People who have lost the ends of the index finger, middle finger and thumb of the right hand keep short stumps that still move well. They need a body-powered prosthetic hand, worked by those stumps alone, to hold a bag, grasp a bottle and pinch a key between thumb and index finger. It must let go as surely as it grips.

Prosthetic clinics buy it, fit it to the wearer and repair it, so a damaged piece must be replaceable alone with hand tools. They also show it on a tray with upright pegs, 13 mm across and 40 mm high.

The maker has mills, lathes, printers, presses, welding and sewing, and suppliers for castings, mouldings, forgings, gears, sheet work, heat treatment and coatings.

| Need | Target or limit |
|---|---|
| Volume | 100 a year |
| Cost to make | EUR 900 |
| Stump diameters: index, middle, thumb | 20, 22, 23 mm |
| Knuckle spacing, index to middle | 21 mm |
| Thumb base joint | 50 mm from the hand's middle line |
| Stump effort, each digit | 2 N m |
| Bag, carried close to the stumps of both fingers | 10 kg |
| Load on each tip | 14 N |
| Knuckle travel | fingers 80°, thumb 55° or more |
| Sideways travel | fingers 25°, thumb 40° or more |
| Finger reach from knuckle | 110 mm or more |
| Area on back of hand | within 100 x 60 mm |
| Mass as worn | 270 g at most |
| Wrist girth | 165 to 195 mm |
| Girth round thumb root | up to 145 mm |
| Skin pressure at thumb knuckle, 40 N pinch | 0.2 MPa at most |
| Duty | 500 grasps a day; sweat, daily washing |
| Skin contact | ISO 10993-5 and -10 |

The designer's answer:

**What the stumps must do**

1. **Load cases.** Three cases size the hand.
   - Full effort in a closed grasp: 2 N m at each knuckle.
   - The same 2 N m with a digit against its stop.
   - The bag: 49 N on each finger. At the ring's seat, 34.5 mm from the knuckle hinge, that is at most 49 × 0.0345 = 1.7 N m, inside the stump's effort; lower on the ring it is more.

**Curling three joints from one stump**

2. **Linkage, not cords.** The stump moves only the knuckle, so the middle joint and tip must follow. A cord on a 7 mm radius at the middle joint would pull 1.5 / 0.007 = 214 N, and opening would need a second cord or a spring. Rods carry that force both ways. Each finger has two crossed four-bars in series: 90° at the knuckle gives 69° at the middle joint and 42° at the tip. The thumb, with one joint fewer, has one four-bar.

3. **Closed rings drive the links.** A ring round the stump both closes and opens its digit, so there is no return spring. With the finger nearly open, the tip load's arms about the three joints are 109, 44 and 16 mm. Weighted by how fast each joint turns there, 109 + 0.61 × 44 + 0.26 × 16 = 140 mm, so 2 N m gives about 14 N at the tip.

**Two fingers in a 21 mm pitch**

4. **Steel bars.** Four layers of links lie side by side at the middle joint. In printed nylon, 2 N m at a safe 20 MPa needs a bar 10 mm deep and 6 mm thick; four of those fill 24 mm. Steel bars 3.8 mm thick make a finger 20.5 mm wide over its pin heads. The ring links, the fingers' rockers and the thumb link are of duplex steel 1.4462: a full grasp brings up to 260 MPa, and 304 would yield at 230. Duplex costs more and is harder to mill, so the other links are of 304. Aluminium would be lighter, but it bends nearly three times as far and needs a coating against sweat. I accept the steel's mass.

5. **Offset rings.** The rings stand 4.2 and 7.8 mm to one side of their seats. With the fingers parallel their centres are 24.6 mm apart, and their outer radii add up to 23.6 mm, so the bands pass with 1 mm to spare.

**Hinges that stay free and come apart**

6. **One hinge, eighteen times.** A hardened 420 pin is pressed into one link; the next link turns on it in a flanged phosphor bronze bush. An M2 screw seats on the pin's end, which leaves 0.1 mm of end play however hard it is tightened. Removing the screw frees the hinge, so one bent piece can be changed.

7. **Stops set the pin's strength.** Two lugs on each driven link meet flat faces about 3.3 mm from the hinge: 2 / 0.0033 = 606 N. With the stump's own push, the pin sees up to 650 N at 2.3 mm from its seat. The hollow 3.45 mm journal has a section modulus of 3.6 mm³, so it carries about 420 MPa. Annealed 304 yields at 230, hence the hardened pin.

**Holding the fingers on a thin plate**

8. **Nylon plate, aluminium spine.** A closed grasp puts 2.1 N m on each finger's mount. A plain nylon plate, 33 mm wide at its waist and 5.2 mm thick, would carry 4.2 N m at 28 MPa, and would creep. An arched plate milled wholly from aluminium would hold, but costs too much machining for the EUR 900 aim. So the plate is printed in PA12, and a flat 7075 spine is bonded in from below. Its 4.6 x 3.6 mm arms carry 2100 / 9.9 = 211 MPa, or 283 at the 2.8 N m of a finger on its stop, against a yield of 500.

9. **Swivels.** Each finger's slotted steel disc is clamped to a hardened nut that turns in a cup of the spine. The nut's flats meet the cup's walls after 15° each way. Loosened, the disc slides 1 mm back or forward to suit the wearer's knuckle.

**A thumb that the plate can't reach**

10. **Separate thumb module.** The thumb's base is 50 mm from the middle line, while the plate may reach only 30. An arm from the plate would overhang by 20 mm or more, and every pinch would twist the plate. Instead a printed pad clamps on the wrist strap and carries a third swivel. A 20 mm webbing tether binds the thumb's anchor bar to the root of the thumb.

11. **Skin.** Silicone foam lies under the plate, the pad clamp and the thumb knuckle. The knuckle pad has about 221 mm², so 40 N spread over all of it gives 0.18 MPa. The thumb anchor alone would back only about 180 mm², for 0.22 MPa, so a 0.8 mm steel plate of the pad's outline lies between them. It is stuck on with adhesive film, and a blade lifts it off.

**Making a hundred without moulds**

12. **Processes.**
    - Flat links: laser-cut from sheet, ground to thickness and reamed. Milling them from solid would add cost and no function.
    - Ring link and thumb link: laser-cut from thicker plate, then milled to leave the ring's seat.
    - Swivel frames, rings, thumb anchor and thumb carrier: milled, since they have form in several directions.
    - Spine and thumb cup: milled and hard anodised, as the nuts turn in them.
    - Plate, tips, pad and clamp: nylon powder printing. A mould of about EUR 4,000 would add EUR 20 to each of the first year's 200 fingertips. The tips are hollow, with 1.3 mm shells and openings for the powder.
    - Pins, bushes, sleeves and the display post: turned. Swivel nuts: milled, then hardened.
    - Foam: laser-cut flat, with a self-adhesive back. Thrust washers, tether clamp and knuckle plate are laser-cut too; the tether is hot-cut from webbing.

13. **Bought parts.** A 28 mm silicone watch strap with buckle, keeper and screw bars; standard M1.6, M2 and M3 screws; two thread-forming screws; hook tape. There are no cables, hoses or electrics.

**Order of assembly**

1. Bond the spine into the plate; fit the long strap and its bar.
2. Press pins and bushes into their links, and the sleeves onto their pins.
3. Build the thumb on its anchor, add pad, tether, knuckle plate and its foam, and clamp the pad on the strap.
4. Fit the short strap. Put the finger nuts into the spine from below, then stick on the liner, which keeps them there.
5. For each finger, start with the coupler; add rocker, swivel frame, ring link, tip carrier and distal link, then ring and fingertip.
6. Lay a thrust washer on each cup and screw the finger to its nut, the middle finger first.
7. Push the display post into the plate.

For service, one M3 screw releases a whole finger. The liner comes off to change a nut.

**Check against the brief**

- Volume: met; no piece needs a mould.
- Cost: not costed; quotes and assembly time must be summed against EUR 900 before release. Laser-cut links, finger parts shared by both fingers, printed nylon and a bought strap serve it.
- Stump sizes and knuckle spacing: met, with bores of 20, 22 and 23 mm and swivels 21 mm apart across the hand.
- Thumb base: met to 1 mm, swivel at 49 mm for 50.
- Stump effort of 2 N m: met by estimate for a single grasp, and to be tested. In a closed grasp I estimate 228 MPa at the corners of the long bars, and 260 locally at the edge of the ring screw's hole. In 304 the hole's edge would settle at the first full grasp; the duplex steel yields at 450 MPa, a reserve of 450 / 260 = 1.7. The thumb anchor, of 304, has less: 175 MPa on a stop, or 230 / 175 = 1.3.
- Bag of 10 kg: missed by estimate. A handle hanging low on the rings has a longer lever than the seat: at up to 45 mm, 49 × 0.045 = 2.2 N m can open the fingers and drop the bag. Each finger ring needs a rest that keeps the handle within 38 mm of the hinge, for 1.9 N m, and still lets it slip off. It must clip on for carrying only, or it meets the palm before the finger is closed; to be tested, also for room in the palm and with the weight shared unevenly.
- Tip load of 14 N: to be tested; estimated at 175 MPa in a finger's ring link and 214 at the roots of the thumb link's lugs, each on its stop, against a yield of 450.
- Knuckle travel: met, 90° and 65° for 80° and 55°. A very long stump may meet the linkage before the finger is closed; the longest that clears it has to be worked out.
- Sideways travel: met, 30° and 50° for 25° and 40°, with the neighbouring finger out of the way.
- Reach: met, 123 mm for 110, with the finger 20° from its open stop.
- Area on the hand: met, about 90 x 50 mm within 100 x 60.
- Mass: rated at 242 g with the post, the sum of its parts. Inside 270 g by estimate, which leaves 28 g for the bag rests and screws still to come; to be weighed.
- Wrist girth: to be tested; the strap's holes should cover 160 to 205 mm.
- Thumb root girth: met, up to 165 mm for 145. The tether's long end is 161 mm, and the hook tape on its short end starts 4.5 mm from the screw.
- Skin pressure: not shown. The steel plate backs the whole knuckle pad, and if all of it bears on the skin, that is 40 / 221 = 0.18 MPa against 0.2. The margin is thin, and to be tested: the flat pad's edges stand 3.2 mm off a round 23 mm thumb, more than its 2.5 mm of foam. If the peak is over the limit, the plate must be curved to the thumb.
- Replacing one piece: met for links, rings and tips; the links come with their pins and bushes pressed in. Missed for a worn pin or bush alone, which needs a hand-screwed pressing tool, not yet designed. Missed too for the spine and the thumb cup, which are bonded and change with their nylon. Screws must hold both instead; where they weaken the spine least has to be worked out.
- Duty, washing and skin contact: to be tested, the last to ISO 10993-5 and -10. A year brings 182,500 grasps, each with up to 211 MPa in the spine's arms and about 260 in its cups; the fatigue life of the anodised 7075 has to be worked out before release.
- Bottle: to be tested. The rings open the digits as directly as they close them, but the widest bottle that fits has to be worked out.
- Key pinch: to be tested. The thumb meets the side of the index finger, not its pad.
- Display: the post's 14 mm bore fits over the peg. Without a peg the hand doesn't balance, and the unworn fingers droop onto the tray.

The model that follows doesn't yet have the rests for the bag, or the screws for the spine and the thumb cup. I won't release it until it has both.

design.py (build123d, millimetres) builds the pieces and their assembly, and ends with product, the parts list, where each made piece names the folder of its shop programs. Its other words: bodies: what moves as one, the first standing still; joins: how the copies of a body hold; joints: a tree, each at 0 in the pose drawn; loose: taken away before the rest moves; stops: copies that meet at the end of a range; loops: pins that close a linkage; order: each copy with the way it comes from, and how far; show: about six seconds of the product at work; stands: false if it is held, hung or bolted down; mounted: what a wall, door or bench holds; along: threaded on before the wire is fixed; carries: the load of its use; yearly: how many are made in a year; spec: the ratings, loads, sizes and flows of such a product; tools: tool points with their payload. Part 1 of 2:

FILE: design.py
"""A body-powered prosthesis with index finger, middle finger and thumb, for a right hand."""
import math

from build123d import *


# A digit's pieces are drawn side on: X toward its tip, Y out of its back, Z along its hinges, from the top of its swivel.
# A link's bends are the corners of its centre line, each with its radius; its heights are those of the straights between them; its crooks ease the inside of a bend.

# Hinges: a hardened pin is pressed through one link. The other turns on it in a pressed bronze bush, whose flange fills the gap, and a screw keeps it on.
BAR_T, GAP, EYE_R, BOSS_R, BLEND_R, EDGE_R, LEAD_IN = 3.8, 0.4, 3.2, 3.0, 1.8, 0.4, 0.3
HINGE_BORE, EYE_BORE, PRESS = 3.5, 4.5, 0.03  # reamed H7; pins and bushes are that much larger
BUSH_L, BUSH_FLANGE_D, BUSH_TAPER, BUSH_TAPER_L = GAP + BAR_T + 0.1, 5.6, 0.1, 0.4  # it stands proud, so that the screw's head runs on bronze
JOURNAL_D, JOURNAL_L, JOURNAL_HOLE = 3.45, BUSH_L + 0.1, 4.3
PIN_FLOOR = 1.2  # the tapping drill runs on to so far from the head's face
HEAD_D, HEAD_H, MID_HEAD_H, WAFER_D, WAFER_H, WAFER_L = 2 * BOSS_R, 0.6, 3.4, 5.4, 1.0, 3
DRILL_CONE = 0.6  # the depth of a drill's point, over its radius
SMALL_M, SMALL_PITCH, SMALL_CLEAR, SMALL_SINK = 2.0, 0.4, 2.2, 4.5  # ISO 10642 M2

# Stops: two lugs of the link that the stump drives lie flat on two faces of the frame; 2 N m presses them with 140 MPa.
STOP_FACE, STOP_ANGLE, LUG_L, LUG_R, LUG_BACK, LUG_BLEND = 2.0, 45, 4.6, 0.8, 7, 10
NOSE_REACH = math.hypot(LUG_L, STOP_FACE - LUG_R) + LUG_R

# Finger: two crossed four-bars, A-B-D-C and C-E-G-F. It stands part bent; from stop to stop knuckle, mid joint and tip turn 90, 69 and 42 degrees.
# The rocker's arm about C is never under 7 mm. The stump's 2 N m gives 14 to 28 N at the tip and 80 to 210 N in the rocker.
A, C, E = Vector(17.5, 0), Vector(82.4, -15.4), Vector(76.5, -18.6)
B = Vector(11.5, -5.3)
D, F, G = Vector(79.7, -6.5), Vector(106.8, -29.4), Vector(104.8, -20.8)
RING_LINK_BENDS, RING_LINK_HEIGHTS = [((28, 7.6), 11), ((44.2, -0.7), 18), ((57, -0.7), 20), ((80.7, 4.2), 14)], (5, 6.2, 6, 7.3, 5)
ROCKER_BENDS, ROCKER_HEIGHTS = [((18.4, 3.5), 11), ((32, 8.1), 19), ((52.4, 2.7), 24), ((78.1, 2.7), 6.5)], (4.2, 6, 5.9, 5.3, 3.6)
RING_LINK_CROOKS, ROCKER_CROOKS = {0: 12, 3: 13}, {0: 17, 1: 24, 3: 8}  # the bend's number, and its inside radius
COUPLER_BENDS, COUPLER_HEIGHTS, CRANK_H = [((88.5, -16.8), 16)], (4, 3.5), 4.8
HUB_R, HUB_BLEND = 3.8, 9  # the coupler's hub carries the mid joint's moment round the bush at C
DISTAL_BENDS, DISTAL_H = [((88, -22), 30)], 3.2
SCALLOP_TURN = 8  # the distal link is relieved for the pin's head at C, which it nears as the finger straightens
CARRIER_Z, RING_LINK_Z = -BAR_T / 2, -4.8  # the lower face of each link
COUPLER_Z, DISTAL_Z = CARRIER_Z + BAR_T + GAP, RING_LINK_Z - GAP - BAR_T
ROCKER_Z, BARREL_L = COUPLER_Z + BAR_T + GAP, COUPLER_Z - GAP - RING_LINK_Z
SEAT_X, SEAT_W, SEAT_FLAT, SEAT_RAMP, SEAT_BLEND = 52, 6, 8, 6.5, 14
SEAT_H = RING_LINK_HEIGHTS[2]
SEAT = Vector(SEAT_X, RING_LINK_BENDS[1][0][1] - SEAT_H / 2, RING_LINK_Z + SEAT_W / 2)
KNUCKLE_RANGE = (-20, 70)
RIB, RIB_R, FRAME_BLEND, FRAME_STEP_X = Vector(11.5, 0), 2.4, 2.6, 8
SOLE_END, SOLE_R = 8, 0.8  # where the disc's underside turns up to the rib
NECK_R = 1.3  # behind B's lobe, where the thrust washer comes when the disc is slid back

# Swivels: a screw clamps the slotted disc to a hardened nut that turns in a metal cup; loosened, the disc slides 1 back or forward.
# Tilt goes into the cup's ledge: from above through a bronze washer, from below through the nut's flange. The hard anodising takes up half of each play.
# The stump's 2 N m on a stop tilts it with 2.8 N m, which is 260 N on the ledge and 140 MPa in the disc beside its slot.
# Two dogs key the nut to the slot, and the two flats of its flange are the stop: they lie on the walls of the cup's pocket.
# 30 N across a tip is 4 N m, which shears the dogs with 105 MPa and presses the 7075 walls with 270 at most.
DISC_R, SLOT_L, SLOT_W, SLOT_R = 7.6, 10, 3.4, 1.3
DISC_T = 3.2
SWIVEL_M, SWIVEL_SCREW_L, SWIVEL_BORE, END_FLOAT = 3.0, 6, 7.0, 0.1
CUP_R, LEDGE_T, POCKET_PLAY, GLUE_GAP = 7.3, 2.4, 0.2, 0.2
WASHER_T, WASHER_D, WASHER_BORE = 0.3, 13.2, 7.2
NUT_D, DOG_W, DOG_H, DOG_BORE = 6.9, 3.3, 3.0, 3.6
FLANGE_R, FLANGE_W, FLANGE_T, FLANGE_CORNER = 6, 7.6, 1.5, 1.3
NUT_RECESS_D, NUT_RECESS_L = 4.8, 1.3  # in the flange, beyond the screw's end
NUT_L = LEDGE_T + WASHER_T + END_FLOAT

# Rings. Each finger's ring is set off from its link so far that the two pass each other with the fingers parallel.
RING_W, RING_WALL, RING_RISE, RING_BLEND = 5, 1.3, 2.4, 2.5
INDEX_BORE, MIDDLE_BORE, THUMB_BORE = 20, 22, 23
INDEX_OFFSET, MIDDLE_OFFSET = 4.2, 7.8
CHEEK_T, CHEEK_H, CHEEK_PLAY = 1.6, 2.6, 0.05  # keeps a ring from turning on its screw
RING_HOLE = 5.5  # how far the screw's hole runs on past the top of the bore

# Fingertip, along its own axis from its rear face
TIP_TILT, TIP_BACK, TIP_DROP = 28, 4.4, 1.4
TIP_L, TIP_STRAIGHT, TIP_W, TIP_H, TIP_HEEL = 25, 11.5, 17.4, 16, 0.7
NAIL = (9.4, 1.7, 6, 0.6)  # the foot of its step, its depth, its slope, and the radius between them
NAIL_BLEND = 0.5
TANG_H, TANG_L, TANG_PLAY, TANG_SCREW_X, TIP_SCREW_WALL, TIP_SCREW_HOLE = 4, 8, 0.25, 5, 1.9, 4.2
SHELL, SOCKET_LEAD_IN = 1.3, 0.6  # the tips are hollow

# Thumb: one crossed four-bar, J-K-N-M. From stop to stop knuckle and tip turn 65 and 69 degrees; the rocker's arm about M is never under 6 mm.
# The stump's 2 N m gives 19 to 25 N at the tip and 50 to 80 N in the rocker; on a stop it bends the anchor with 175 MPa at most.
J, M, N = Vector(57, -3.2), Vector(120.8, -23), Vector(119.6, -30.6)
K = Vector(63, 2.2)
THUMB_LINK_BENDS, THUMB_LINK_H = [((76.5, 7.8), 13), ((93, -5.6), 20), ((114.5, -5), 14)], 4.6
THUMB_ROCKER_BENDS, THUMB_ROCKER_H = [((71, -1), 12), ((83, 3), 10), ((96.5, -7.5), 20), ((117, -14.3), 8)], 3.8
CORE_TOP, CORE_LOW = 3.4, -5  # the faces between the thumb's two bars
THUMB_LINK_Z, THUMB_ROCKER_Z = CORE_TOP + GAP, CORE_LOW - GAP - BAR_T
THUMB_RANGE, THUMB_SWING = (-10, 55), (-15, 35)  # the swivel turns further toward the palm, where the thumb meets the index finger
EAR, EAR_TILT, EAR_L, EAR_H, EAR_END = Vector(97.3, -5.2, 0.9), 22, 6.0, 3.2, -1.7
THUMB_RING_RISE = 5.1
ANCHOR_T, ANCHOR_BLEND = 3.6, 2.5
ANCHOR_BENDS = [((16, -ANCHOR_T / 2), 45), ((45, -6.5), 20)]
ANCHOR_SOLE = ANCHOR_BENDS[1][0][1] - ANCHOR_T / 2
HORN, HORN_R = Vector(51.8, -2.4), 1.6
CHIN, SHELF_X, SHELF_R = Vector(57.4, ANCHOR_SOLE + HORN_R), 47.5, 0.6  # chin and shelf back the knuckle pad, and keep the skin from the rocker's root
WINDOW_REAR, WINDOW_TAPER, WINDOW_FRONT, WINDOW_W, WINDOW_R = 7.5, 24, 35, 8.8, 2.9  # it narrows toward the tether, where the bar is bent most
THUMB_TIP_TILT, THUMB_TIP_BACK, THUMB_TIP_RISE = 14, 3.6, 1.5
THUMB_TIP_D, THUMB_TIP_L, THUMB_TIP_STRAIGHT, THUMB_TIP_HEEL = 17.6, 22.6, 12.8, 2.5
THUMB_NAIL = (8.7, 2.4, 0, 3.5)
THUMB_TANG_L, THUMB_TANG_W, VENT_D, VENT_Z = 8, 3.4, 4.2, 5.1  # the powder leaves the tip by two vents
THUMB_SCREW_M, THUMB_SCREW_WALL, THUMB_SCREW_HOLE, THUMB_SCREW_DEPTH = 1.6, 4, 3.3, 5.2
KNUCKLE_PAD_X, KNUCKLE_PAD_T, KNUCKLE_PAD_R = 50.5, 2.5, 1.5
KNUCKLE_PAD_L, KNUCKLE_PAD_W = 16, 16
KNUCKLE_PLATE_T = 0.8  # it backs the whole pad, of which the anchor alone would miss a fifth

# Thumb pad: two screws draw a clamp onto the wrist strap and squeeze it by a sixth; the clamp's stud stands in one of the strap's holes.
PAD_Y = -ANCHOR_T - WASHER_T
PAD_WALL, PAD_POST, PAD_SLOT, PAD_SLOT_X, PAD_SLOT_L = 4.4, 4.6, 1.5, -6, 22.2
PAD_TOP, PAD_FOOT, PAD_LIP, PAD_LIP_L = 8, -11, 2, 3
PAD_CLAMP_T, PAD_CLAMP_TOP, PAD_CLAMP_STEP, PAD_CLAMP_R, STUD_Y, STUD_D, STUD_H = 2, -5, -0.5, 2, 3, 2.5, 1.4  # it steps back to pass the lip
CLAMP_SCREW_Y, CLAMP_SCREW_PITCH, CLAMP_SCREW_L, CLAMP_SCREW_HEAD, CLAMP_PILOT_D, CLAMP_PILOT_L = 8, 26.2, 6, 3.8, 1.6, 4.8
CUSHION_T = 2  # foam over the clamp and its screws
THUMB_CUP_DEPTH, THUMB_CUP_FLAT, THUMB_CUP_TAIL, THUMB_CUP_TAIL_R = 4.2, 6.7, 13, 2  # the swivel's cup is bonded into the pad, and keyed by its tail

# Tether: 216 mm of 20 mm loop-faced webbing that binds the anchor to the root of the thumb. It swivels on one screw, wraps round, and closes on the hook tape of its short end.
# The tape, 48 x 20, is covered whole on a girth of up to 165, and holds 77 N or more; opening the thumb to its stop pulls with 63 N.
# Off the hand it is stowed as it stands here: folded along the bar, its long end rolled flat inside. Its folds are centres along the bar.
WEB_W, WEB_T, WEB_LAP, WEB_TOP = 20, 0.6, 16, 7
WEB_FRONT, WEB_REAR = 5, -29.5
TUCK_FRONT, TUCKS, TUCK_R, TUCK_GAP = -5.7, 4, 0.6, 0.1  # the roll's front fold, its layers, its innermost radius, and the gap between layers
HOOK_FRONT, HOOK_LAP, HOOK_T = -4.5, 15, 0.6
WEB_SCREW_X, CLAMP_D, CLAMP_T = 39.5, 7, 1.9

# Dorsal plate, from the top of its crown
CROWN_Z, ARCH_R, PLATE_T, PLATE_EDGE = 55, 150, 5.2, 1.4
LOBE_R, NOTCH_R = 9.6, 1.3
RELIEF = (-14, 70)  # the angles between which each lobe is cut back to its cup, where hinge B swings
INDEX_AT, MIDDLE_AT = (10.5, -2), (-10.5, 2.3)
INDEX_SWING, MIDDLE_SWING = -6.5, -19
INDEX_NEUTRAL, MIDDLE_NEUTRAL, SWIVEL_SWING = 0, -10, 15
CUPS = ((INDEX_AT, INDEX_NEUTRAL), (MIDDLE_AT, MIDDLE_NEUTRAL))
WAIST_X, WING_Y, WING_X, REAR_X, REAR_Y = 16.6, 40, 24.8, 23.4, 77
WAIST_R, WING_R, REAR_R = 5, 1.8, 6
SLIT_W, SLIT_DEPTH, SLIT_END = 0.9, 0.7, 39
RIDGE = [(14, 4.6, 13.4, -0.05), (34, 5, 12, 0.5), (74, 5.8, 9, 0.5)]  # y, from x, to x, height
DIMPLES, DIMPLE_D, DIMPLE_DEPTH, DIMPLE_FIRST, DIMPLE_LAST = 12, 1.3, 0.6, (21.8, 43), (19.4, 73.5)
PIN_X, PIN_DEPTH, PIN_D, PIN_L, PIN_THREAD_L, PIN_HOLE, PIN_PILOT, STRAP_ROOF = 17, 2.55, 1.5, 35, 4.5, 2.0, 1.7, 1.7
PIN_Z = math.sqrt((ARCH_R - PIN_DEPTH) ** 2 - PIN_X ** 2) - ARCH_R
LINER_T, LINER_LOBE_R, LINER_WAIST_R, LINER_INSET = 2.5, 10.6, 6, 0.6
POCKETS, POCKET_W, POCKET_R = [(10, 22.2, 1.5), (30.8, 46, 1.5), (47.5, 60.5, 1.2), (62, 75.5, 1.2)], 13.8, 2  # from y, to y, roof: under the plate, between cross ribs
FLANK_POCKET, FLANK_ROOF = [((15.9, 12), 1.8), ((14.9, 32), 0.9)], 1.4  # the round ends of one more in each flank
POST_AT, POST_D, POST_CHAMFER, POST_AWAY = (0, 26.5), 16, 0.5, 150
SPIGOT_D, SOCKET_D, SOCKET_TOP, POST_BORE, POST_BORE_L = 6, 6.6, -1.8, 14, 43
POST_TOP = CROWN_Z - ARCH_R + math.sqrt((ARCH_R - PLATE_T - LINER_T) ** 2 - (POST_D / 2) ** 2)

# Spine: the two fingers' cups, a bridge between them, and an arm from each back to the strap, in one piece that is bonded into the plate from below.
# A closed grasp's 2.1 N m on each cup turns it by 1.5 degrees, with 200 MPa in the arms, 260 in the cups (7075 yields at 500) and 10 in the nylon.
SPINE_ROOF, ARM_W, ARM_FLARE, ARM_TAPER_Y, ARM_END_Y, ARM_END_R = 1.6, 4.6, 6, 50, 71, 1.2
BRIDGE_Y, BRIDGE_W, BRIDGE_BLEND = 6, 3.5, 2.5

# Wrist strap: a silicone watch strap, 28 mm at its lugs and 22 at its buckle, for a girth of 160 to 205. Stations are x, y, z, width, and the twist about z.
STRAP_Y, STRAP_W, STRAP_T, STRAP_EYE_R = 58, 28, 1.8, 1.6
CHANNEL_W, CHANNEL_DEPTH = 9, 0.3  # along its inner face
STRAP_Z, PIN_Y = CROWN_Z + PIN_Z, STRAP_Y - STRAP_W / 2 - 2.5
LONG_STRAP = [(PIN_X, STRAP_Y, STRAP_Z, 27.6, 0), (21.5, 58, 50.5, 27.6, 0), (26, 57.8, 49.8, 27.6, 0), (30.4, 57, 48.4, 26.5, 3), (34.3, 55.6, 45.7, 24.5, 8),
              (37.2, 53.7, 41.5, 22, 13), (38.5, 53, 36.5, 21.6, 13), (38.9, 53.5, 31, 21.6, 13), (39.4, 54.2, 25.5, 21.6, 13),
              (39.3, 55.1, 19.7, 22, 12), (36.4, 55.6, 14.8, 22, 8), (31.5, 55.5, 12.2, 22, 3), (26, 55.5, 11.6, 22, 0),
              (20.5, 55.5, 13.2, 22, 0), (15.5, 55.5, 15.9, 22, 0), (10, 55.5, 17.4, 22, 0), (4.3, 55.5, 17.4, 22, 0), (-1.4, 55.5, 17.2, 22, 0),
              (-7.1, 55.5, 17.3, 22, 0), (-12.7, 56, 18.1, 22, 0), (-18, 57, 20.1, 22, 0), (-22.5, 57.9, 23.5, 22, 0), (-25.8, 58.7, 28.1, 21, 0), (-28.2, 59.4, 33.3, 17, 0)]
BUCKLE_AT, BUCKLE_W, BUCKLE_L, BUCKLE_WIRE, BUCKLE_TILT, BUCKLE_EYE_R = Vector(12, 55.5, 21), 22.8, 14.4, 1.8, 52, 2.3
BUCKLE_FRAME = (1.2, 2)
SHORT_STRAP = [(-PIN_X, STRAP_Y, STRAP_Z, 27.6, 0), (-20.5, 58, 50.6, 27.6, 0), (-24, 58.5, 50, 26.6, 0), (-26.8, 59.5, 47.8, 24.5, 0), (-27.8, 60, 44, 22, 0),
               (-27.6, 60, 39.5, 22, 0), (-26.4, 59.5, 34, 22, 0), (-24, 58.5, 28.6, 22, 0), (-20.4, 57.5, 24.2, 22, 0), (-15.6, 56.5, 21.2, 22, 0), (-10, 55.5, 19.6, 22, 0),
               (-4.5, 55.5, 19.2, 22, 0), (1, 55.5, 19.3, 22, 0), (6.5, 55.5, 20, 22, 0), (*BUCKLE_AT, 22, 0)]
STRAP_HOLES, STRAP_HOLE_D = range(7, 20), 2.6  # the stations that have a hole; five lie beyond the tongue
KEEPER_AT, KEEPER_W, KEEPER_L, KEEPER_T = Vector(1, 55.5, 18.3), 22.4, 5, 1.1

# Each hinge: its point, the face from which its pin stands out, the way (1 or -1) that the pin points, and the length of its seat.
HINGES = {"A": (A, RING_LINK_Z + BAR_T + GAP, -1, BAR_T), "B": (B, ROCKER_Z, -1, BAR_T), "C": (C, COUPLER_Z - GAP, 1, BARREL_L), "D": (D, ROCKER_Z, -1, BAR_T),
          "E": (E, RING_LINK_Z - GAP, 1, BAR_T), "F": (F, COUPLER_Z, -1, BAR_T), "G": (G, CARRIER_Z - GAP, 1, BARREL_L),
          "J": (J, CORE_TOP, 1, BARREL_L), "K": (K, CORE_LOW, -1, BARREL_L), "M": (M, CORE_TOP, 1, BARREL_L), "N": (N, CORE_LOW, -1, BARREL_L)}
# Each link: the hinges whose pins it holds, and those whose bushes it holds.
EYES = {"Swivel frame": ("A", "B"), "Ring link": ("C", "AE"), "Rocker": ("BD", ""), "Coupler": ("F", "CD"), "Distal link": ("EG", ""), "Tip carrier": ("", "FG"),
        "Thumb anchor": ("JK", ""), "Thumb link": ("", "JM"), "Thumb rocker": ("", "KN"), "Thumb carrier": ("MN", "")}
STANDING = (Align.CENTER, Align.CENTER, Align.MIN)


def polar(r, degrees):
    return Vector(r, 0).rotate(Axis.Z, degrees)


def heading(v):
    return math.degrees(math.atan2(v.Y, v.X))


def level(origin, z):
    """The sketch plane at z of a piece whose origin is that hinge."""
    return Plane((-origin.X, -origin.Y, z))


def blended(sketch, radius):
    """The outline with its inside corners rounded."""
    return Face(sketch.face().outer_wire().offset_2d(radius).offset_2d(-radius))


def disc(at, radius):
    with BuildSketch() as sketch, Locations(at):
        Circle(radius)
    return sketch.sketch


def strip(start, bends, end, height):
    """A bar of even height, round at its ends, along straights and bends (corner, radius)."""
    with BuildSketch() as sketch:
        with BuildLine():
            FilletPolyline(start, *(corner for corner, _ in bends), end, radius=[r for _, r in bends])
            offset(amount=height / 2)
        make_face()
    return sketch.sketch


def tapered_strip(start, bends, end, heights, crooks):
    """A bar with a height of its own for each straight, and an inside radius of its own for the bends in crooks."""
    points = [start, *(Vector(corner) for corner, _ in bends), end]
    ways = [heading(q - p) for p, q in zip(points, points[1:])]
    with BuildSketch() as sketch:
        with BuildLine():
            ends = []
            for side in (1, -1):
                lines = [Axis(p + polar(side * h / 2, way + 90), polar(1, way)) for p, way, h in zip(points, ways, heights)]
                at = lines[0].position
                for k, (_, r) in enumerate(bends):
                    turn = ways[k + 1] - ways[k]
                    radius = crooks.get(k, r - heights[k] / 2) if side * turn > 0 else r + heights[k] / 2
                    straight = Line(at, lines[k].intersect(lines[k + 1]) - lines[k].direction * radius * math.tan(math.radians(abs(turn) / 2)))
                    at = JernArc(straight @ 1, lines[k].direction, radius, turn) @ 1
                ends.append((lines[0].position, Line(at, lines[-1].position + end - points[-2]) @ 1))
            for pair in zip(*ends):
                Line(*pair)
        make_face()
    return sketch.sketch


def hull(*circles):
    """The outline that a belt takes round circles (centre, radius), listed anticlockwise."""
    pairs = list(zip(circles, circles[1:] + circles[:1]))
    ways = [heading(q - p) - math.degrees(math.acos((r - s) / (q - p).length)) for (p, r), (q, s) in pairs]
    with BuildSketch() as sketch:
        with BuildLine():
            for ((p, r), (q, s)), before, way in zip(pairs, ways[-1:] + ways, ways):
                ThreePointArc(p + polar(r, before), p + polar(r, before + (way - before) % 360 / 2), p + polar(r, way))
                Line(p + polar(r, way), q + polar(s, way))
        make_face()
    return sketch.sketch


def outline(*areas, eyes=(), radius=BLEND_R):
    """Areas and hinge eyes, blended into one outline."""
    with BuildSketch() as sketch:
        add(areas)
        if eyes:
            with Locations(*eyes):
                Circle(EYE_R)
    return blended(sketch.sketch, radius)


def slab(area, origin, low, high, edge=EDGE_R):
    """An outline between two levels, with rounded edges."""
    with BuildPart() as part:
        with BuildSketch(level(origin, low)):
            add(area)
        extrude(amount=high - low)
        if edge:
            fillet(part.edges().group_by(Axis.Z)[0] + part.edges().group_by(Axis.Z)[-1], edge)
    return part.part


def eyes(link):
    """The reamed holes of that link: (hinge point, the face at which its pin or bush goes in, the way that it goes, diameter, length)."""
    pins, bushes = ([HINGES[name] for name in names] for names in EYES[link])
    return [*((at, face - way * seat, way, HINGE_BORE, seat) for at, face, way, seat in pins),
            *((at, face + way * GAP, way, EYE_BORE, BAR_T) for at, face, way, _ in bushes)]


def bores(link, origin):
    """What is reamed out of that link, with the lead-in at each mouth."""
    with BuildPart() as holes:
        for at, face, way, d, length in eyes(link):
            with Locations(Plane(at - origin + (0, 0, face), z_dir=(0, 0, way))):
                Cylinder(d / 2, length, align=STANDING)
                Cone(d / 2 + LEAD_IN, d / 2, LEAD_IN, align=STANDING)
    return holes.part


def flat_link(link, area, origin, low):
    with BuildPart() as part:
        add(slab(area, origin, low, low + BAR_T))
        add(bores(link, origin), mode=Mode.SUBTRACT)
    return part.part


def lugs(hinge, bends, travel):
    """A driven link's heel and nose, braced to its bar: at the two ends of its travel their faces lie on those of stopped()."""
    shapes, back = [], hinge + polar(LUG_BACK, heading(Vector(bends[0][0]) - hinge))
    for way, angle in zip((-1, 1), travel):
        along, out = polar(1, 180 + angle + way * STOP_ANGLE), polar(1, 180 + angle - way * (90 - STOP_ANGLE))
        circles = [(hinge + along * LUG_L + out * (STOP_FACE - LUG_R), LUG_R), (hinge, STOP_FACE), (back, LUG_R)]
        shapes.append(hull(*circles[::-way]))
    return shapes


def stopped(area, hinge):
    """The outline behind a hinge, cut back to its two stop faces."""
    apex = hinge - (STOP_FACE / math.sin(math.radians(STOP_ANGLE)), 0)
    with BuildSketch() as sketch:
        add(area)
        Polygon(apex, apex + polar(100, 180 - STOP_ANGLE), apex + polar(100, 180 + STOP_ANGLE), align=None, mode=Mode.INTERSECT)
    return sketch.sketch


# ---- Fingers

A_LOBE_LOW = RING_LINK_Z + BAR_T + GAP


def frame_outline(*lobes):
    with BuildSketch() as sketch:
        with Locations((-DISC_R - 1, 0)):
            Rectangle(DISC_R + 1 + SOLE_END, DISC_T, align=(Align.MIN, Align.MAX))
        add(hull((Vector(SOLE_END, SOLE_R - DISC_T), SOLE_R), (RIB, RIB_R)))
    plate = blended(sketch.sketch, FRAME_BLEND)
    return outline(plate, hull((RIB, RIB_R), *lobes), radius=NECK_R) if lobes else plate


def disc_plan(length):
    """A swivel's round end with its slot, seen from above."""
    with BuildSketch() as plan:
        Circle(DISC_R)
        Rectangle(length, 2 * DISC_R, align=(Align.MIN, Align.CENTER))
        RectangleRounded(SLOT_L, SLOT_W, SLOT_R, mode=Mode.SUBTRACT)
    return plan.sketch


def disc_rim(part):
    """The upper edge of a swivel's round end; a fillet runs on from it along the sides."""
    return part.edges().filter_by(GeomType.CIRCLE).filter_by(lambda e: abs(e.radius - DISC_R) < 0.01).sort_by(Axis.Y)[-1]


def frame_layers():
    """Outlines of the frame across its width: plate and rib with the stop faces, with A's lobe, with both lobes, and with B's."""
    a, b = (A, BOSS_R), (B, EYE_R)
    return stopped(frame_outline(), A), frame_outline(a), frame_outline(b, a), frame_outline(b)


def make_swivel_frame():
    here, top = Vector(), COUPLER_Z + BAR_T
    plate, front, both, rear = frame_layers()
    with BuildPart() as frame:
        add(slab(plate, here, -DISC_R, DISC_R, 0))
        with Locations((FRAME_STEP_X, 0, top)):
            Box(20, 20, 5, align=(Align.MIN, Align.CENTER, Align.MIN), mode=Mode.SUBTRACT)
        add(slab(front, here, A_LOBE_LOW, A_LOBE_LOW + BAR_T, 0))
        add(slab(both, here, COUPLER_Z, A_LOBE_LOW + BAR_T, 0))
        add(slab(rear, here, COUPLER_Z, top, 0))
        with BuildSketch(Plane.XZ):
            add(disc_plan(30))
        extrude(amount=10, both=True, mode=Mode.INTERSECT)
        fillet(disc_rim(frame), EDGE_R)
        add(bores("Swivel frame", here), mode=Mode.SUBTRACT)
    return frame.part


def ring_link_outline():
    bar = outline(tapered_strip(A, RING_LINK_BENDS, C, RING_LINK_HEIGHTS, RING_LINK_CROOKS), *lugs(A, RING_LINK_BENDS, KNUCKLE_RANGE), radius=LUG_BLEND)
    return outline(bar, hull((C, EYE_R), (E, EYE_R)), eyes=(A,))


def seat_line():
    """The ring link's inner face seen from above: it swells to carry the ring."""
    face, top = RING_LINK_Z + BAR_T, RING_LINK_Z + SEAT_W
    steps = [(0, face), (SEAT_X - SEAT_FLAT / 2 - SEAT_RAMP, face), (SEAT_X - SEAT_FLAT / 2, top), (SEAT_X + SEAT_FLAT / 2, top),
             (SEAT_X + SEAT_FLAT / 2 + SEAT_RAMP, face), (100, face)]
    return FilletPolyline(*steps, radius=SEAT_BLEND, mode=Mode.PRIVATE)


def make_ring_link():
    swell = seat_line()
    with BuildPart() as link:
        add(slab(ring_link_outline(), A, RING_LINK_Z, RING_LINK_Z + SEAT_W + 1, 0))
        with BuildSketch(Plane.XZ.shift_origin((-A.X, 0, 0))):
            with BuildLine():
                add(swell)
                Polyline(swell @ 1, (100, 5), (0, 5), swell @ 0)
            make_face()
        extrude(amount=30, both=True, mode=Mode.SUBTRACT)
        fillet([e for e in link.edges() if e.bounding_box().size.Z < 3 and abs((e % 0.5).Y) + abs((e % 0.5).X) > 0.5
                and not (abs((e % 0.5).Y) > 0.999 and e.geom_type == GeomType.LINE)], EDGE_R)
        add(slab(disc(C, BOSS_R), A, RING_LINK_Z + 1, RING_LINK_Z + BARREL_L))
        add(bores("Ring link", A), mode=Mode.SUBTRACT)
        with Locations(Plane(SEAT - A + (0, SEAT_H, 0), z_dir=(0, 1, 0))):
            CounterSinkHole(SMALL_CLEAR / 2, SMALL_SINK / 2, SEAT_H + 1, 90)
    return link.part


def rocker_outline():
    return outline(tapered_strip(B, ROCKER_BENDS, D, ROCKER_HEIGHTS, ROCKER_CROOKS), eyes=(B, D))


def make_rocker():
    return flat_link("Rocker", rocker_outline(), B, ROCKER_Z)


def coupler_outline():
    lever = outline(tapered_strip(C, COUPLER_BENDS, F, COUPLER_HEIGHTS, {}), hull((C, CRANK_H / 2), (D, CRANK_H / 2)), disc(C, HUB_R), eyes=(D,), radius=HUB_BLEND)
    return outline(lever, eyes=(F,))


def make_coupler():
    return flat_link("Coupler", coupler_outline(), C, COUPLER_Z)


def distal_outline():
    with BuildSketch() as bar:
        add(strip(E, DISTAL_BENDS, G, DISTAL_H))
        add(disc(E + (C - E).rotate(Axis.Z, -SCALLOP_TURN), BOSS_R + GAP), mode=Mode.SUBTRACT)
    return outline(bar.sketch, disc(E, BOSS_R), disc(G, BOSS_R))


def make_distal_link():
    return flat_link("Distal link", distal_outline(), E, DISTAL_Z)


def tang(seat, tilt, back, length):
    """A tip's tang, from so far behind the tip's rear face to so far into it."""
    with BuildSketch() as sketch:
        with Locations(Location(seat - polar(back, -tilt), (0, 0, -tilt))):
            RectangleRounded(back + length, TANG_H, 0.8, align=(Align.MIN, Align.CENTER))
    return sketch.sketch


TANG_SEAT = F + polar(TIP_BACK, -TIP_TILT)
TANG_SCREW = TANG_SEAT + polar(TANG_SCREW_X, -TIP_TILT)


def carrier_outline():
    return outline(hull((F, TANG_H / 2), (G, TANG_H / 2)), tang(TANG_SEAT, TIP_TILT, TIP_BACK, TANG_L), eyes=(F, G))


def make_carrier():
    with BuildPart() as carrier:
        add(flat_link("Tip carrier", carrier_outline(), F, CARRIER_Z))
        with Locations(TANG_SCREW - F):
            Hole(SMALL_M / 2)
    return carrier.part


def bullet(length, straight, width, height, heel):
    """A fingertip's body along X: an oval barrel with a rounded heel that closes in a dome."""
    with BuildPart() as body:
        with BuildSketch() as half:
            with Locations((straight, 0)):
                Ellipse(length - straight, height / 2)
            split(bisect_by=Plane.YZ.offset(straight))
            split(bisect_by=Plane.ZX)
            Rectangle(straight, height / 2, align=Align.MIN)
            fillet(half.vertices().sort_by_distance((0, height))[0], heel)
        revolve(axis=Axis.X)
        if width != height:
            scale(by=(1, 1, width / height), about=(0, 0, 0))
    return body.part


def nailed(size, x, depth, slope, radius):
    """A tip's body with its nail: a step with that radius at its foot, then a flat that runs out at the end, blended all round."""
    height = size[3]
    with BuildPart() as body:
        add(bullet(*size))
        with BuildSketch() as scoop:
            foot = Vector(x, height / 2 - depth)
            Polygon(foot + polar(depth + 3, 135 if radius > depth else 105), foot, foot + polar(20, -slope), (x + 20, height), align=None)
            fillet(scoop.vertices().sort_by_distance(foot)[0], radius)
        extrude(amount=15, both=True, mode=Mode.SUBTRACT)
        fillet(body.edges(Select.NEW), NAIL_BLEND)
    return body.part


def hollow(length, straight, width, height, heel, nail_depth):
    """The room inside a tip, one shell's thickness in from its faces and its nail."""
    with BuildPart() as room, Locations((SHELL, -nail_depth / 2)):
        add(bullet(length - 2 * SHELL, straight - SHELL, width - 2 * SHELL - nail_depth / 4, height - 2 * SHELL - nail_depth, heel))
    return room.part


def socket(length, width):
    """The room for a tang, along X from the tip's rear face, with its lead-in."""
    with BuildPart() as room:
        for x, flare in ((0, SOCKET_LEAD_IN), (SOCKET_LEAD_IN, 0), (length, 0)):
            with BuildSketch(Plane.YZ.offset(x)):
                Rectangle(TANG_H + 2 * (TANG_PLAY + flare), width + 2 * (TANG_PLAY + flare))
        loft(ruled=True)
    return room.part


def make_fingertip():
    size, ahead = (TIP_L, TIP_STRAIGHT, TIP_W, TIP_H, TIP_HEEL), (Align.MIN, Align.CENTER, Align.CENTER)
    with BuildPart(mode=Mode.PRIVATE) as room:  # the socket's walls, a rib and the screw's boss stand in it
        add(hollow(*size, NAIL[1]))
        with Locations((0, TIP_DROP, -TANG_PLAY)):
            Box(TANG_L, TANG_H + 2 * SHELL, BAR_T + 2 * SHELL, align=ahead, mode=Mode.SUBTRACT)
            Box(TANG_L, 2 * TIP_H, SHELL, align=ahead, mode=Mode.SUBTRACT)
        with Locations((0, TIP_DROP)):
            Box(TANG_L, TIP_SCREW_HOLE + 2 * SHELL, TIP_W, align=(Align.MIN, Align.CENTER, Align.MIN), mode=Mode.SUBTRACT)
    with BuildPart() as tip:
        add(nailed(size, *NAIL))
        add(room.part, mode=Mode.SUBTRACT)
        with Locations((0, TIP_DROP, -TANG_PLAY)):  # the screw draws the tang against one wall; the powder leaves by the socket
            add(socket(TANG_L + 1, BAR_T), mode=Mode.SUBTRACT)
        with Locations((TANG_SCREW_X, TIP_DROP, TIP_W / 2)):
            CounterBoreHole(SMALL_CLEAR / 2, TIP_SCREW_HOLE / 2, (TIP_W - BAR_T) / 2 - TIP_SCREW_WALL, TIP_W / 2 + BAR_T)
    return tip.part


def ring_centre(bore_d, rise, offset_by, seat_w):
    return Vector(offset_by, -rise - bore_d / 2)


def ring_outline(bore_d, rise, offset_by, seat_w):
    """A ring seen along the stump, from the middle of its seat. A cheek at -X clasps the link; an offset ring is braced up to it."""
    centre, outer = ring_centre(bore_d, rise, offset_by, seat_w), bore_d / 2 + RING_WALL
    cheek = -seat_w / 2 - CHEEK_PLAY - CHEEK_T
    with BuildSketch() as saddle:
        with Locations((cheek, 0)):
            Rectangle(seat_w / 2 - cheek, rise + 1, align=(Align.MIN, Align.MAX))
        add(hull((centre, outer), (Vector(cheek + 1, -1), 1)) if offset_by else disc(centre, outer))
    with BuildSketch() as sketch:
        add(blended(saddle.sketch, RING_BLEND))
        with Locations((cheek, 0)):
            Rectangle(CHEEK_T, CHEEK_H, align=Align.MIN)
        fillet(sketch.vertices().group_by(Axis.Y)[-1].sort_by(Axis.X)[0], 1)
        chamfer(sketch.vertices().group_by(Axis.Y)[-1].sort_by(Axis.X)[-1], LEAD_IN)
        with Locations(centre):
            Circle(bore_d / 2, mode=Mode.SUBTRACT)
    return sketch.sketch


def ring(bore_d, rise, offset_by, seat_w):
    with BuildPart() as band:
        add(slab(ring_outline(bore_d, rise, offset_by, seat_w), Vector(), -RING_W / 2, RING_W / 2))
        with Locations(Plane(Vector(), z_dir=(0, 1, 0))):
            Hole(SMALL_M / 2, rise + RING_HOLE)
    return band.part


INDEX_RING = (INDEX_BORE, RING_RISE, INDEX_OFFSET, SEAT_W)
MIDDLE_RING = (MIDDLE_BORE, RING_RISE, MIDDLE_OFFSET, SEAT_W)
THUMB_RING = (THUMB_BORE, THUMB_RING_RISE, 0, 2 * (EAR.Z - EAR_END))


def make_index_ring():
    return ring(*INDEX_RING)


def make_middle_ring():
    return ring(*MIDDLE_RING)


# ---- Thumb

def make_thumb_ring():
    return ring(*THUMB_RING)


def thumb_link_outline():
    bar = outline(strip(J, THUMB_LINK_BENDS, M, THUMB_LINK_H), *lugs(J, THUMB_LINK_BENDS, THUMB_RANGE), radius=LUG_BLEND)
    return outline(bar, eyes=(J, M))


def ear_outline():
    with BuildSketch() as sketch, Locations((EAR.X, EAR.Y)):
        RectangleRounded(EAR_L, EAR_H, 0.6, rotation=-EAR_TILT)
    return sketch.sketch


EAR_UP = polar(1, 90 - EAR_TILT)


def make_thumb_link():
    with BuildPart() as link:
        add(slab(thumb_link_outline(), J, THUMB_LINK_Z, THUMB_LINK_Z + BAR_T))
        add(slab(ear_outline(), J, EAR_END, THUMB_LINK_Z + 1, 0))
        add(bores("Thumb link", J), mode=Mode.SUBTRACT)
        with Locations(Plane(EAR - J + EAR_UP * EAR_H / 2, z_dir=EAR_UP)):
            CounterSinkHole(SMALL_CLEAR / 2, SMALL_SINK / 2, EAR_H + 1, 90)
    return link.part


def thumb_rocker_outline():
    return outline(strip(K, THUMB_ROCKER_BENDS, N, THUMB_ROCKER_H), eyes=(K, N))


def make_thumb_rocker():
    return flat_link("Thumb rocker", thumb_rocker_outline(), K, THUMB_ROCKER_Z)


THUMB_TANG_SEAT = N + polar(THUMB_TIP_BACK, -THUMB_TIP_TILT) + polar(THUMB_TIP_RISE, 90 - THUMB_TIP_TILT)
THUMB_TANG_END = THUMB_TANG_SEAT + polar(THUMB_TANG_L, -THUMB_TIP_TILT)
MID_LOW, MID_TOP = CORE_TOP - BARREL_L, CORE_LOW + BARREL_L  # the faces that the thumb's pin heads lie on


def thumb_knuckle_outline():
    return hull((N, BOSS_R), (M, BOSS_R))


def thumb_carrier_outline():
    return outline(thumb_knuckle_outline(), tang(THUMB_TANG_SEAT, THUMB_TIP_TILT, THUMB_TIP_BACK, THUMB_TANG_L))


def make_thumb_carrier():
    with BuildPart() as carrier:
        add(slab(thumb_knuckle_outline(), N, MID_LOW, MID_TOP, 0))
        add([slab(disc(M, BOSS_R), N, MID_TOP, CORE_TOP, 0), slab(disc(N, BOSS_R), N, CORE_LOW, MID_LOW, 0)])
        add(slab(thumb_carrier_outline(), N, MID_TOP - THUMB_TANG_W, MID_TOP, 0))
        add(bores("Thumb carrier", N), mode=Mode.SUBTRACT)
        with Locations(Plane(THUMB_TANG_END - N, z_dir=polar(1, -THUMB_TIP_TILT))):
            Hole(THUMB_SCREW_M / 2, THUMB_SCREW_DEPTH)
    return carrier.part


def make_thumb_tip():
    size = (THUMB_TIP_L, THUMB_TIP_STRAIGHT, THUMB_TIP_D, THUMB_TIP_D, THUMB_TIP_HEEL)
    with BuildPart(mode=Mode.PRIVATE) as room:  # the socket's walls and the screw's tube run through it
        add(hollow(*size, THUMB_NAIL[1]))
        Box(2 * (THUMB_TANG_L + SHELL), TANG_H + 2 * SHELL, THUMB_TANG_W + 2 * SHELL, mode=Mode.SUBTRACT)
        Cylinder(THUMB_SCREW_HOLE / 2 + 1, 2 * THUMB_TIP_L, rotation=(0, 90, 0), mode=Mode.SUBTRACT)
        with Locations(Plane.YZ), GridLocations(0, 2 * VENT_Z, 1, 2):
            Cylinder(VENT_D / 2, 2 * (SHELL + THUMB_TIP_HEEL))
    with BuildPart() as tip:
        add(nailed(size, *THUMB_NAIL))
        add([room.part, socket(THUMB_TANG_L, THUMB_TANG_W)], mode=Mode.SUBTRACT)
        with Locations(Plane.YZ.offset(THUMB_TIP_L)):
            CounterBoreHole(0.9, THUMB_SCREW_HOLE / 2, THUMB_TIP_L - THUMB_TANG_L - THUMB_SCREW_WALL, THUMB_TIP_L)
    return tip.part


TOE = Vector(HORN.X, ANCHOR_SOLE + HORN_R)


def anchor_layers():
    """Outlines of the anchor across its width: with the horn and its stop faces, with J's lobe, with K's too, and with the shelf alone."""
    end = Vector(SHELF_X, ANCHOR_SOLE + ANCHOR_T / 2)
    bar = strip(Vector(-DISC_R - 1, -ANCHOR_T / 2), ANCHOR_BENDS, end, ANCHOR_T)
    horn, neck, chin = (outline(bar, hull((end, ANCHOR_T / 2), (TOE, HORN_R)), hull((TOE, HORN_R), *lobes, (HORN, HORN_R)), radius=ANCHOR_BLEND)
                        for lobes in ((), [(J, BOSS_R)], [(CHIN, HORN_R), (J, BOSS_R)]))
    core = outline(chin, hull((J, BOSS_R), (K, BOSS_R)), radius=ANCHOR_BLEND)
    return stopped(horn, J), neck, core, outline(bar, hull((end, ANCHOR_T / 2), (Vector(CHIN.X, ANCHOR_SOLE + SHELF_R), SHELF_R)))


WEB_TILT = heading(Vector(ANCHOR_BENDS[1][0]) - Vector(ANCHOR_BENDS[0][0]))
WEB_UP = polar(1, 90 + WEB_TILT)
WEB_SEAT = Vector(ANCHOR_BENDS[0][0]) + polar(WEB_SCREW_X - ANCHOR_BENDS[0][0][0], WEB_TILT) + WEB_UP * ANCHOR_T / 2
WEB_SCREW = WEB_SEAT - WEB_UP * ANCHOR_T


def anchor_plan():
    side = [Vector(x, WINDOW_W / 2 - WINDOW_R) for x in (WINDOW_TAPER, WINDOW_REAR + WINDOW_R)]
    corners = [*side, *(Vector(p.X, -p.Y) for p in reversed(side)), Vector(WINDOW_FRONT - WINDOW_R, 0)]
    with BuildSketch() as plan:
        add(disc_plan(70))
        add(hull(*((at, WINDOW_R) for at in corners)), mode=Mode.SUBTRACT)
    return plan.sketch


def make_thumb_anchor():
    here = Vector()
    upper, neck, core, lower = anchor_layers()
    with BuildPart() as anchor:
        add([slab(upper, here, CORE_TOP, DISC_R, 0), slab(neck, here, MID_TOP, CORE_TOP, 0), slab(core, here, MID_LOW, MID_TOP, 0),
             slab(lower, here, -DISC_R, MID_LOW, 0), slab(disc(K, BOSS_R), here, CORE_LOW, MID_LOW, 0)])
        with BuildSketch(Plane.XZ):
            add(anchor_plan())
        extrude(amount=15, both=True, mode=Mode.INTERSECT)
        fillet(disc_rim(anchor), EDGE_R)
        add(bores("Thumb anchor", here), mode=Mode.SUBTRACT)
        with Locations(Plane(WEB_SCREW, z_dir=-WEB_UP)):
            CounterSinkHole(SMALL_CLEAR / 2, SMALL_SINK / 2, ANCHOR_T + 1, 90)
    return anchor.part


def knuckle_layer(thickness):
    """The knuckle pad, or the plate behind it, from z = 0 away from the anchor; its Y is the thumb's Z."""
    with BuildPart() as pad:
        with BuildSketch() as plan:
            Rectangle(KNUCKLE_PAD_L, KNUCKLE_PAD_W)
            with Locations((J.X - NOSE_REACH - KNUCKLE_PAD_X, CORE_TOP)):  # room for the link's nose
                Rectangle(KNUCKLE_PAD_L, KNUCKLE_PAD_W, align=Align.MIN, mode=Mode.SUBTRACT)
            fillet(plan.vertices(), KNUCKLE_PAD_R)
        extrude(amount=thickness)
    return pad.part


def make_knuckle_plate():
    """It is stuck on the anchor's sole."""
    return knuckle_layer(KNUCKLE_PLATE_T)


def make_knuckle_pad():
    """It is stuck on the knuckle plate."""
    return knuckle_layer(KNUCKLE_PAD_T)


def thumb_cup_outlines():
    """Of the cup, and of its foot with the tail; both have a flat on the side of the pad's top."""
    cup, outlines = (Vector(), CUP_R), []
    for area in (disc(*cup), hull(cup, (Vector(-THUMB_CUP_TAIL, 0), THUMB_CUP_TAIL_R))):
        with BuildSketch() as sketch:
            add(area)
            split(bisect_by=Plane.ZX.offset(-THUMB_CUP_FLAT))
        outlines.append(sketch.sketch)
    return outlines


def make_thumb_cup():
    """In the pad's coordinates."""
    cup, foot = thumb_cup_outlines()
    with BuildPart() as part:
        add([slab(cup, Vector(), -SPINE_ROOF, 0, 0), slab(foot, Vector(), -THUMB_CUP_DEPTH, -SPINE_ROOF, 0)])
        add(nut_room(*THUMB_SWING), mode=Mode.SUBTRACT)
    return part.part


PAD_L, PAD_DEPTH = PAD_SLOT_L + 2 * PAD_POST, PAD_WALL + PAD_SLOT
CLAMP_FACE = -PAD_DEPTH - PAD_CLAMP_T
CLAMP_SCREWS = [Vector(PAD_SLOT_X + way * CLAMP_SCREW_PITCH / 2, CLAMP_SCREW_Y, CLAMP_FACE) for way in (-1, 1)]


def make_thumb_pad():
    """Its top face is at z = 0, under the anchor's swivel; the strap runs along Y between two posts, and the front post ends in a lip."""
    cup, foot = thumb_cup_outlines()
    with BuildPart() as pad:
        with BuildSketch(Plane.XZ.offset(PAD_TOP)) as section:
            with Locations((PAD_SLOT_X, 0)):
                Rectangle(PAD_L, PAD_DEPTH, align=(Align.CENTER, Align.MAX))
            fillet(section.vertices().group_by(Axis.Y)[-1], 1.5)
        extrude(amount=PAD_FOOT - PAD_TOP)
        with BuildSketch(Plane.YZ.offset(PAD_SLOT_X + PAD_SLOT_L / 2)) as lip:
            crest = -PAD_DEPTH - PAD_LIP
            Polygon((-PAD_TOP, -PAD_WALL), (-PAD_TOP, crest), (PAD_LIP_L - PAD_TOP, crest), (PAD_CLAMP_STEP - GAP, -PAD_DEPTH), (0, -PAD_WALL), align=None)
            fillet(lip.vertices().group_by(Axis.Y)[0], 1.2)
        extrude(amount=PAD_POST)
        fillet(pad.edges().filter_by(lambda e: e.bounding_box().min.Z > -1.6 and e.bounding_box().size.Y < 0.01), 0.8)
        with Locations((PAD_SLOT_X, 0, -PAD_WALL)):
            Box(PAD_SLOT_L, 40, PAD_DEPTH, align=(Align.CENTER, Align.CENTER, Align.MAX), mode=Mode.SUBTRACT)
        with Locations((PAD_SLOT_X, PAD_CLAMP_STEP, -PAD_WALL)):
            Box(PAD_L, 20, PAD_DEPTH, align=Align.MAX, mode=Mode.SUBTRACT)
        with Locations(*(Plane((at.X, at.Y, -PAD_DEPTH), z_dir=(0, 0, -1)) for at in CLAMP_SCREWS)):
            CounterSinkHole(CLAMP_PILOT_D / 2, CLAMP_PILOT_D / 2 + LEAD_IN, CLAMP_PILOT_L, 90)
        add(bed(cup, foot), mode=Mode.SUBTRACT)
    return pad.part


def pad_clamp_plan():
    with BuildSketch() as plan:
        with Locations((PAD_SLOT_X - PAD_L / 2, -PAD_FOOT)):
            Rectangle(PAD_L, -PAD_FOOT - PAD_CLAMP_STEP, align=(Align.MIN, Align.MAX))
            Rectangle(PAD_L - PAD_POST - GAP, -PAD_FOOT - PAD_CLAMP_TOP, align=(Align.MIN, Align.MAX))
        fillet(plan.vertices(), PAD_CLAMP_R)
    return plan.sketch


def make_pad_clamp():
    """In the pad's coordinates."""
    with BuildPart() as clamp:
        add(slab(pad_clamp_plan(), Vector(), CLAMP_FACE, -PAD_DEPTH, 0))
        with Locations((PAD_SLOT_X, STUD_Y, -PAD_DEPTH)):
            Cylinder(STUD_D / 2, STUD_H, align=STANDING)
        chamfer(clamp.edges().group_by(Axis.Z)[-1], LEAD_IN)
        with Locations(*(Plane(at, z_dir=(0, 0, -1)) for at in CLAMP_SCREWS)):
            CounterSinkHole(SMALL_CLEAR / 2, CLAMP_SCREW_HEAD / 2, counter_sink_angle=90)
    return clamp.part


def make_clamp_cushion():
    """It is stuck on the clamp's skin side."""
    with BuildPart() as cushion:
        extrude(pad_clamp_plan(), amount=CUSHION_T)
    return cushion.part


# The tether's folds, from its screw toward each end: the inside radius of each, and the leg that follows it.
TUCK_L = TUCK_FRONT - WEB_REAR
TUCK_FOLDS = [(TUCK_R + k * (WEB_T + TUCK_GAP) / 2, TUCK_L) for k in reversed(range(TUCKS))]
ROLL_R = TUCK_FOLDS[0][0] + WEB_T + TUCK_GAP  # round the roll, where the hook tape lies
FRONT_FOLDS = [(ROLL_R + (HOOK_T - WEB_T - TUCK_GAP) / 2, WEB_FRONT - WEB_REAR), *TUCK_FOLDS]
REAR_FOLDS = [(ROLL_R + HOOK_T, WEB_LAP)]


def folded(start, end, folds, thickness):
    """A band from its middle line's start to its end, which goes on through half turns, each followed by a leg."""
    with BuildPart() as band:
        with BuildSketch(Plane.XY.offset(WEB_TOP)):
            with BuildLine():
                leg, turn = Line(start, end), math.copysign(180, end[0] - start[0])
                for radius, length in folds:
                    fold = JernArc(leg @ 1, leg % 1, radius + thickness / 2, turn)
                    leg = Line(fold @ 1, fold @ 1 + (fold % 1) * length)
            trace(line_width=thickness)
        extrude(amount=WEB_W, dir=(0, 0, -1))
    return band.part


def make_tether():
    """From its seat on the anchor: an inner layer, folded back at the front into an outer one whose end is rolled in, and forward at the rear into a flap."""
    with BuildPart() as tether:
        for end, folds in ((WEB_FRONT, FRONT_FOLDS), (WEB_REAR, REAR_FOLDS)):
            add(folded((0, WEB_T / 2), (end, WEB_T / 2), folds, WEB_T))
        with Locations(Plane.XZ):
            Hole(SMALL_CLEAR / 2, WEB_T + 0.5)
    return tether.part


def make_tether_clamp():
    return washer(CLAMP_D, SMALL_M, CLAMP_T)

# ---- Hinge and swivel hardware

def pin(seat, head):
    """Its seat ends at z = 0, and its journal, which is tapped for the screw."""
    r, journal, core, foot = (HINGE_BORE + PRESS) / 2, JOURNAL_D / 2, (SMALL_M - SMALL_PITCH) / 2, -seat - head
    with BuildPart() as part:
        with BuildSketch(Plane.XZ):
            Polygon((0, foot), (HEAD_D / 2 - LEAD_IN, foot), (HEAD_D / 2, foot + LEAD_IN), (HEAD_D / 2, -seat), (r, -seat), (r, 0), (journal, 0),
                    (journal, JOURNAL_L - LEAD_IN), (journal - LEAD_IN, JOURNAL_L), (0, JOURNAL_L), align=None)
        revolve(axis=Axis.Z)
        with Locations((0, 0, JOURNAL_L)):
            Hole(SMALL_M / 2, JOURNAL_HOLE)
            Hole(core, JOURNAL_L - foot - PIN_FLOOR)
        with Locations(Plane((0, 0, foot + PIN_FLOOR), z_dir=(0, 0, -1))):
            Cone(core, 0, DRILL_CONE * core, align=STANDING, mode=Mode.SUBTRACT)
    return part.part


HINGE_PIN, BARREL_PIN, MID_PIN = (BAR_T, HEAD_H), (BARREL_L, HEAD_H), (BARREL_L, MID_HEAD_H)  # seat and head


def make_hinge_pin():
    return pin(*HINGE_PIN)


def make_barrel_pin():
    return pin(*BARREL_PIN)


def make_mid_pin():
    return pin(*MID_PIN)


def make_bush():
    """The face of its flange is at z = 0."""
    inner, outer = HINGE_BORE / 2, (EYE_BORE + PRESS) / 2
    with BuildPart() as bush:
        with BuildSketch(Plane.XZ):
            Polygon((inner + LEAD_IN, 0), (BUSH_FLANGE_D / 2, 0), (BUSH_FLANGE_D / 2, GAP), (outer, GAP), (outer, BUSH_L - BUSH_TAPER_L),
                    (outer - BUSH_TAPER, BUSH_L), (inner, BUSH_L), (inner, LEAD_IN), align=None)
        revolve(axis=Axis.Z)
    return bush.part


def make_sleeve():
    """It is pressed on the pin at G, and sets the distal link off from the carrier."""
    with BuildPart() as sleeve:
        Cylinder(BOSS_R, BARREL_L - BAR_T, align=STANDING)
        with Locations(Plane(Vector(), z_dir=(0, 0, -1))):
            CounterSinkHole(HINGE_BORE / 2, HINGE_BORE / 2 + LEAD_IN, counter_sink_angle=90)
    return sleeve.part


def flange_outline(radius=FLANGE_R, angles=(0,)):
    """A round with two flats, turned to each of those angles."""
    with BuildSketch() as sketch:
        for angle in angles:
            Rectangle(3 * radius, FLANGE_W, rotation=angle)
        Circle(radius, mode=Mode.INTERSECT)
        fillet(sketch.vertices().sort_by_distance((0, 0))[-4:], FLANGE_CORNER)
    return sketch.sketch


def pocket_outline(low, high):
    """The room in which the flange turns from one stop to the other."""
    return flange_outline(FLANGE_R + POCKET_PLAY, (low, high))


def nut_room(low, high):
    """What is cut from a cup, from its top face down: the nut's bore with a drill's cone as its lead-in, and the pocket."""
    with BuildPart() as room:
        Cylinder(SWIVEL_BORE / 2, 2 * LEDGE_T)
        with Locations((0, 0, -LEDGE_T)):
            Cone(SWIVEL_BORE / 2 + LEAD_IN, SWIVEL_BORE / 2, DRILL_CONE * LEAD_IN, align=STANDING)
        with BuildSketch(Plane.XY.offset(-LEDGE_T)):
            add(pocket_outline(low, high))
        extrude(amount=-PLATE_T)
    return room.part


def bed(cups, foot):
    """What is cut from the nylon for cups that come up through it, and for their foot under its roof."""
    with BuildPart() as room:
        for area, top in ((cups, 1), (foot, -SPINE_ROOF)):
            with BuildSketch(Plane.XY.offset(top)):
                add(area)
                offset(amount=GLUE_GAP)
            extrude(amount=-12)
    return room.part


def dog_outline():
    with BuildSketch() as sketch:
        Circle(NUT_D / 2)
        Rectangle(NUT_D, DOG_W, mode=Mode.INTERSECT)
    return sketch.sketch


def make_swivel_nut():
    """The face that the disc is clamped to is at z = 0."""
    with BuildPart() as part:
        with BuildSketch(Plane.XY.offset(-NUT_L)):
            add(flange_outline())
        extrude(amount=-FLANGE_T)
        Cylinder(NUT_D / 2, NUT_L, align=(Align.CENTER, Align.CENTER, Align.MAX))
        with BuildSketch():
            add(dog_outline())
        extrude(amount=DOG_H)
        chamfer(part.edges().group_by(Axis.Z)[-1], LEAD_IN)
        Cylinder(DOG_BORE / 2, DOG_H, align=STANDING, mode=Mode.SUBTRACT)
        with Locations(Plane((0, 0, -NUT_L - FLANGE_T), z_dir=(0, 0, -1))):
            CounterBoreHole(SWIVEL_M / 2, NUT_RECESS_D / 2, NUT_RECESS_L)
    return part.part


def washer(outer, inner, thickness):
    with BuildPart() as part:
        with BuildSketch():
            Circle(outer / 2)
            Circle(inner / 2, mode=Mode.SUBTRACT)
        extrude(amount=thickness)
    return part.part


def make_thrust_washer():
    return washer(WASHER_D, WASHER_BORE, WASHER_T)


# ---- Plate, liner and post

def arch_z(x, depth=0):
    return math.sqrt((ARCH_R - depth) ** 2 - x ** 2) - ARCH_R


def arch(depth):
    """All that lies further than depth under the plate's back."""
    with BuildPart() as part:
        with BuildSketch(Plane.XZ):
            with Locations((0, -ARCH_R)):
                Circle(ARCH_R - depth)
        extrude(amount=100, both=True)
    return part.part


def plate_plan(lobe_r, waist_r, wing):
    """Two lobes, a waist, and on each side the corners (x, y, radius) of the wing."""
    corners = [(WAIST_X, WING_Y, waist_r), *wing]
    corners += [(-x, y, r) for x, y, r in reversed(corners)]
    with BuildSketch() as plan:
        with BuildLine():
            sides = []
            for way, (x, y) in ((1, INDEX_AT), (-1, MIDDLE_AT)):
                reach = Vector(way * WAIST_X - x, WING_Y - y)
                sides.append(Vector(x, y) + polar(lobe_r, heading(reach) - way * math.degrees(math.acos(lobe_r / reach.length))))
            FilletPolyline(sides[0], *((x, y) for x, y, _ in corners), sides[1], radius=[r for *_, r in corners])
            Polyline(sides[1], MIDDLE_AT, INDEX_AT, sides[0])
        make_face()
        with Locations(INDEX_AT, MIDDLE_AT):
            Circle(lobe_r)
    return blended(plan.sketch, NOTCH_R)


def reliefs():
    """What is cut from the front of each lobe, where hinge B swings."""
    with BuildSketch() as plan:
        for at, neutral in CUPS:
            first, last = (neutral - 90 - angle for angle in RELIEF)
            with BuildLine():
                inner, outer = (CenterArc(at, r, first, last - first) for r in (CUP_R, LOBE_R + 2))
                for end in (0, 1):
                    Line(inner @ end, outer @ end)
            make_face()
    return plan.sketch


def cups_outline():
    with BuildSketch() as plan, Locations(INDEX_AT, MIDDLE_AT):
        Circle(CUP_R)
    return plan.sketch


def spine_outline():
    with BuildSketch() as plan:
        for (x, y), _ in CUPS:
            root, taper = ((Vector(x, at), ARM_W / 2) for at in (y, ARM_TAPER_Y))
            add(outline(disc((x, y), CUP_R), hull(root, taper, (Vector(x, ARM_END_Y), ARM_END_R), taper), radius=ARM_FLARE))
        with Locations((0, BRIDGE_Y)):
            Rectangle(INDEX_AT[0] - MIDDLE_AT[0], BRIDGE_W)
    return blended(plan.sketch, BRIDGE_BLEND)


def make_spine():
    """In the plate's coordinates."""
    with BuildPart() as spine:
        add(slab(spine_outline(), Vector(), -PLATE_T, -SPINE_ROOF, 0))
        extrude(cups_outline(), amount=-SPINE_ROOF)
        with Locations(*(Location(at, neutral - 90) for at, neutral in CUPS)):
            add(nut_room(-SWIVEL_SWING, SWIVEL_SWING), mode=Mode.SUBTRACT)
    return spine.part
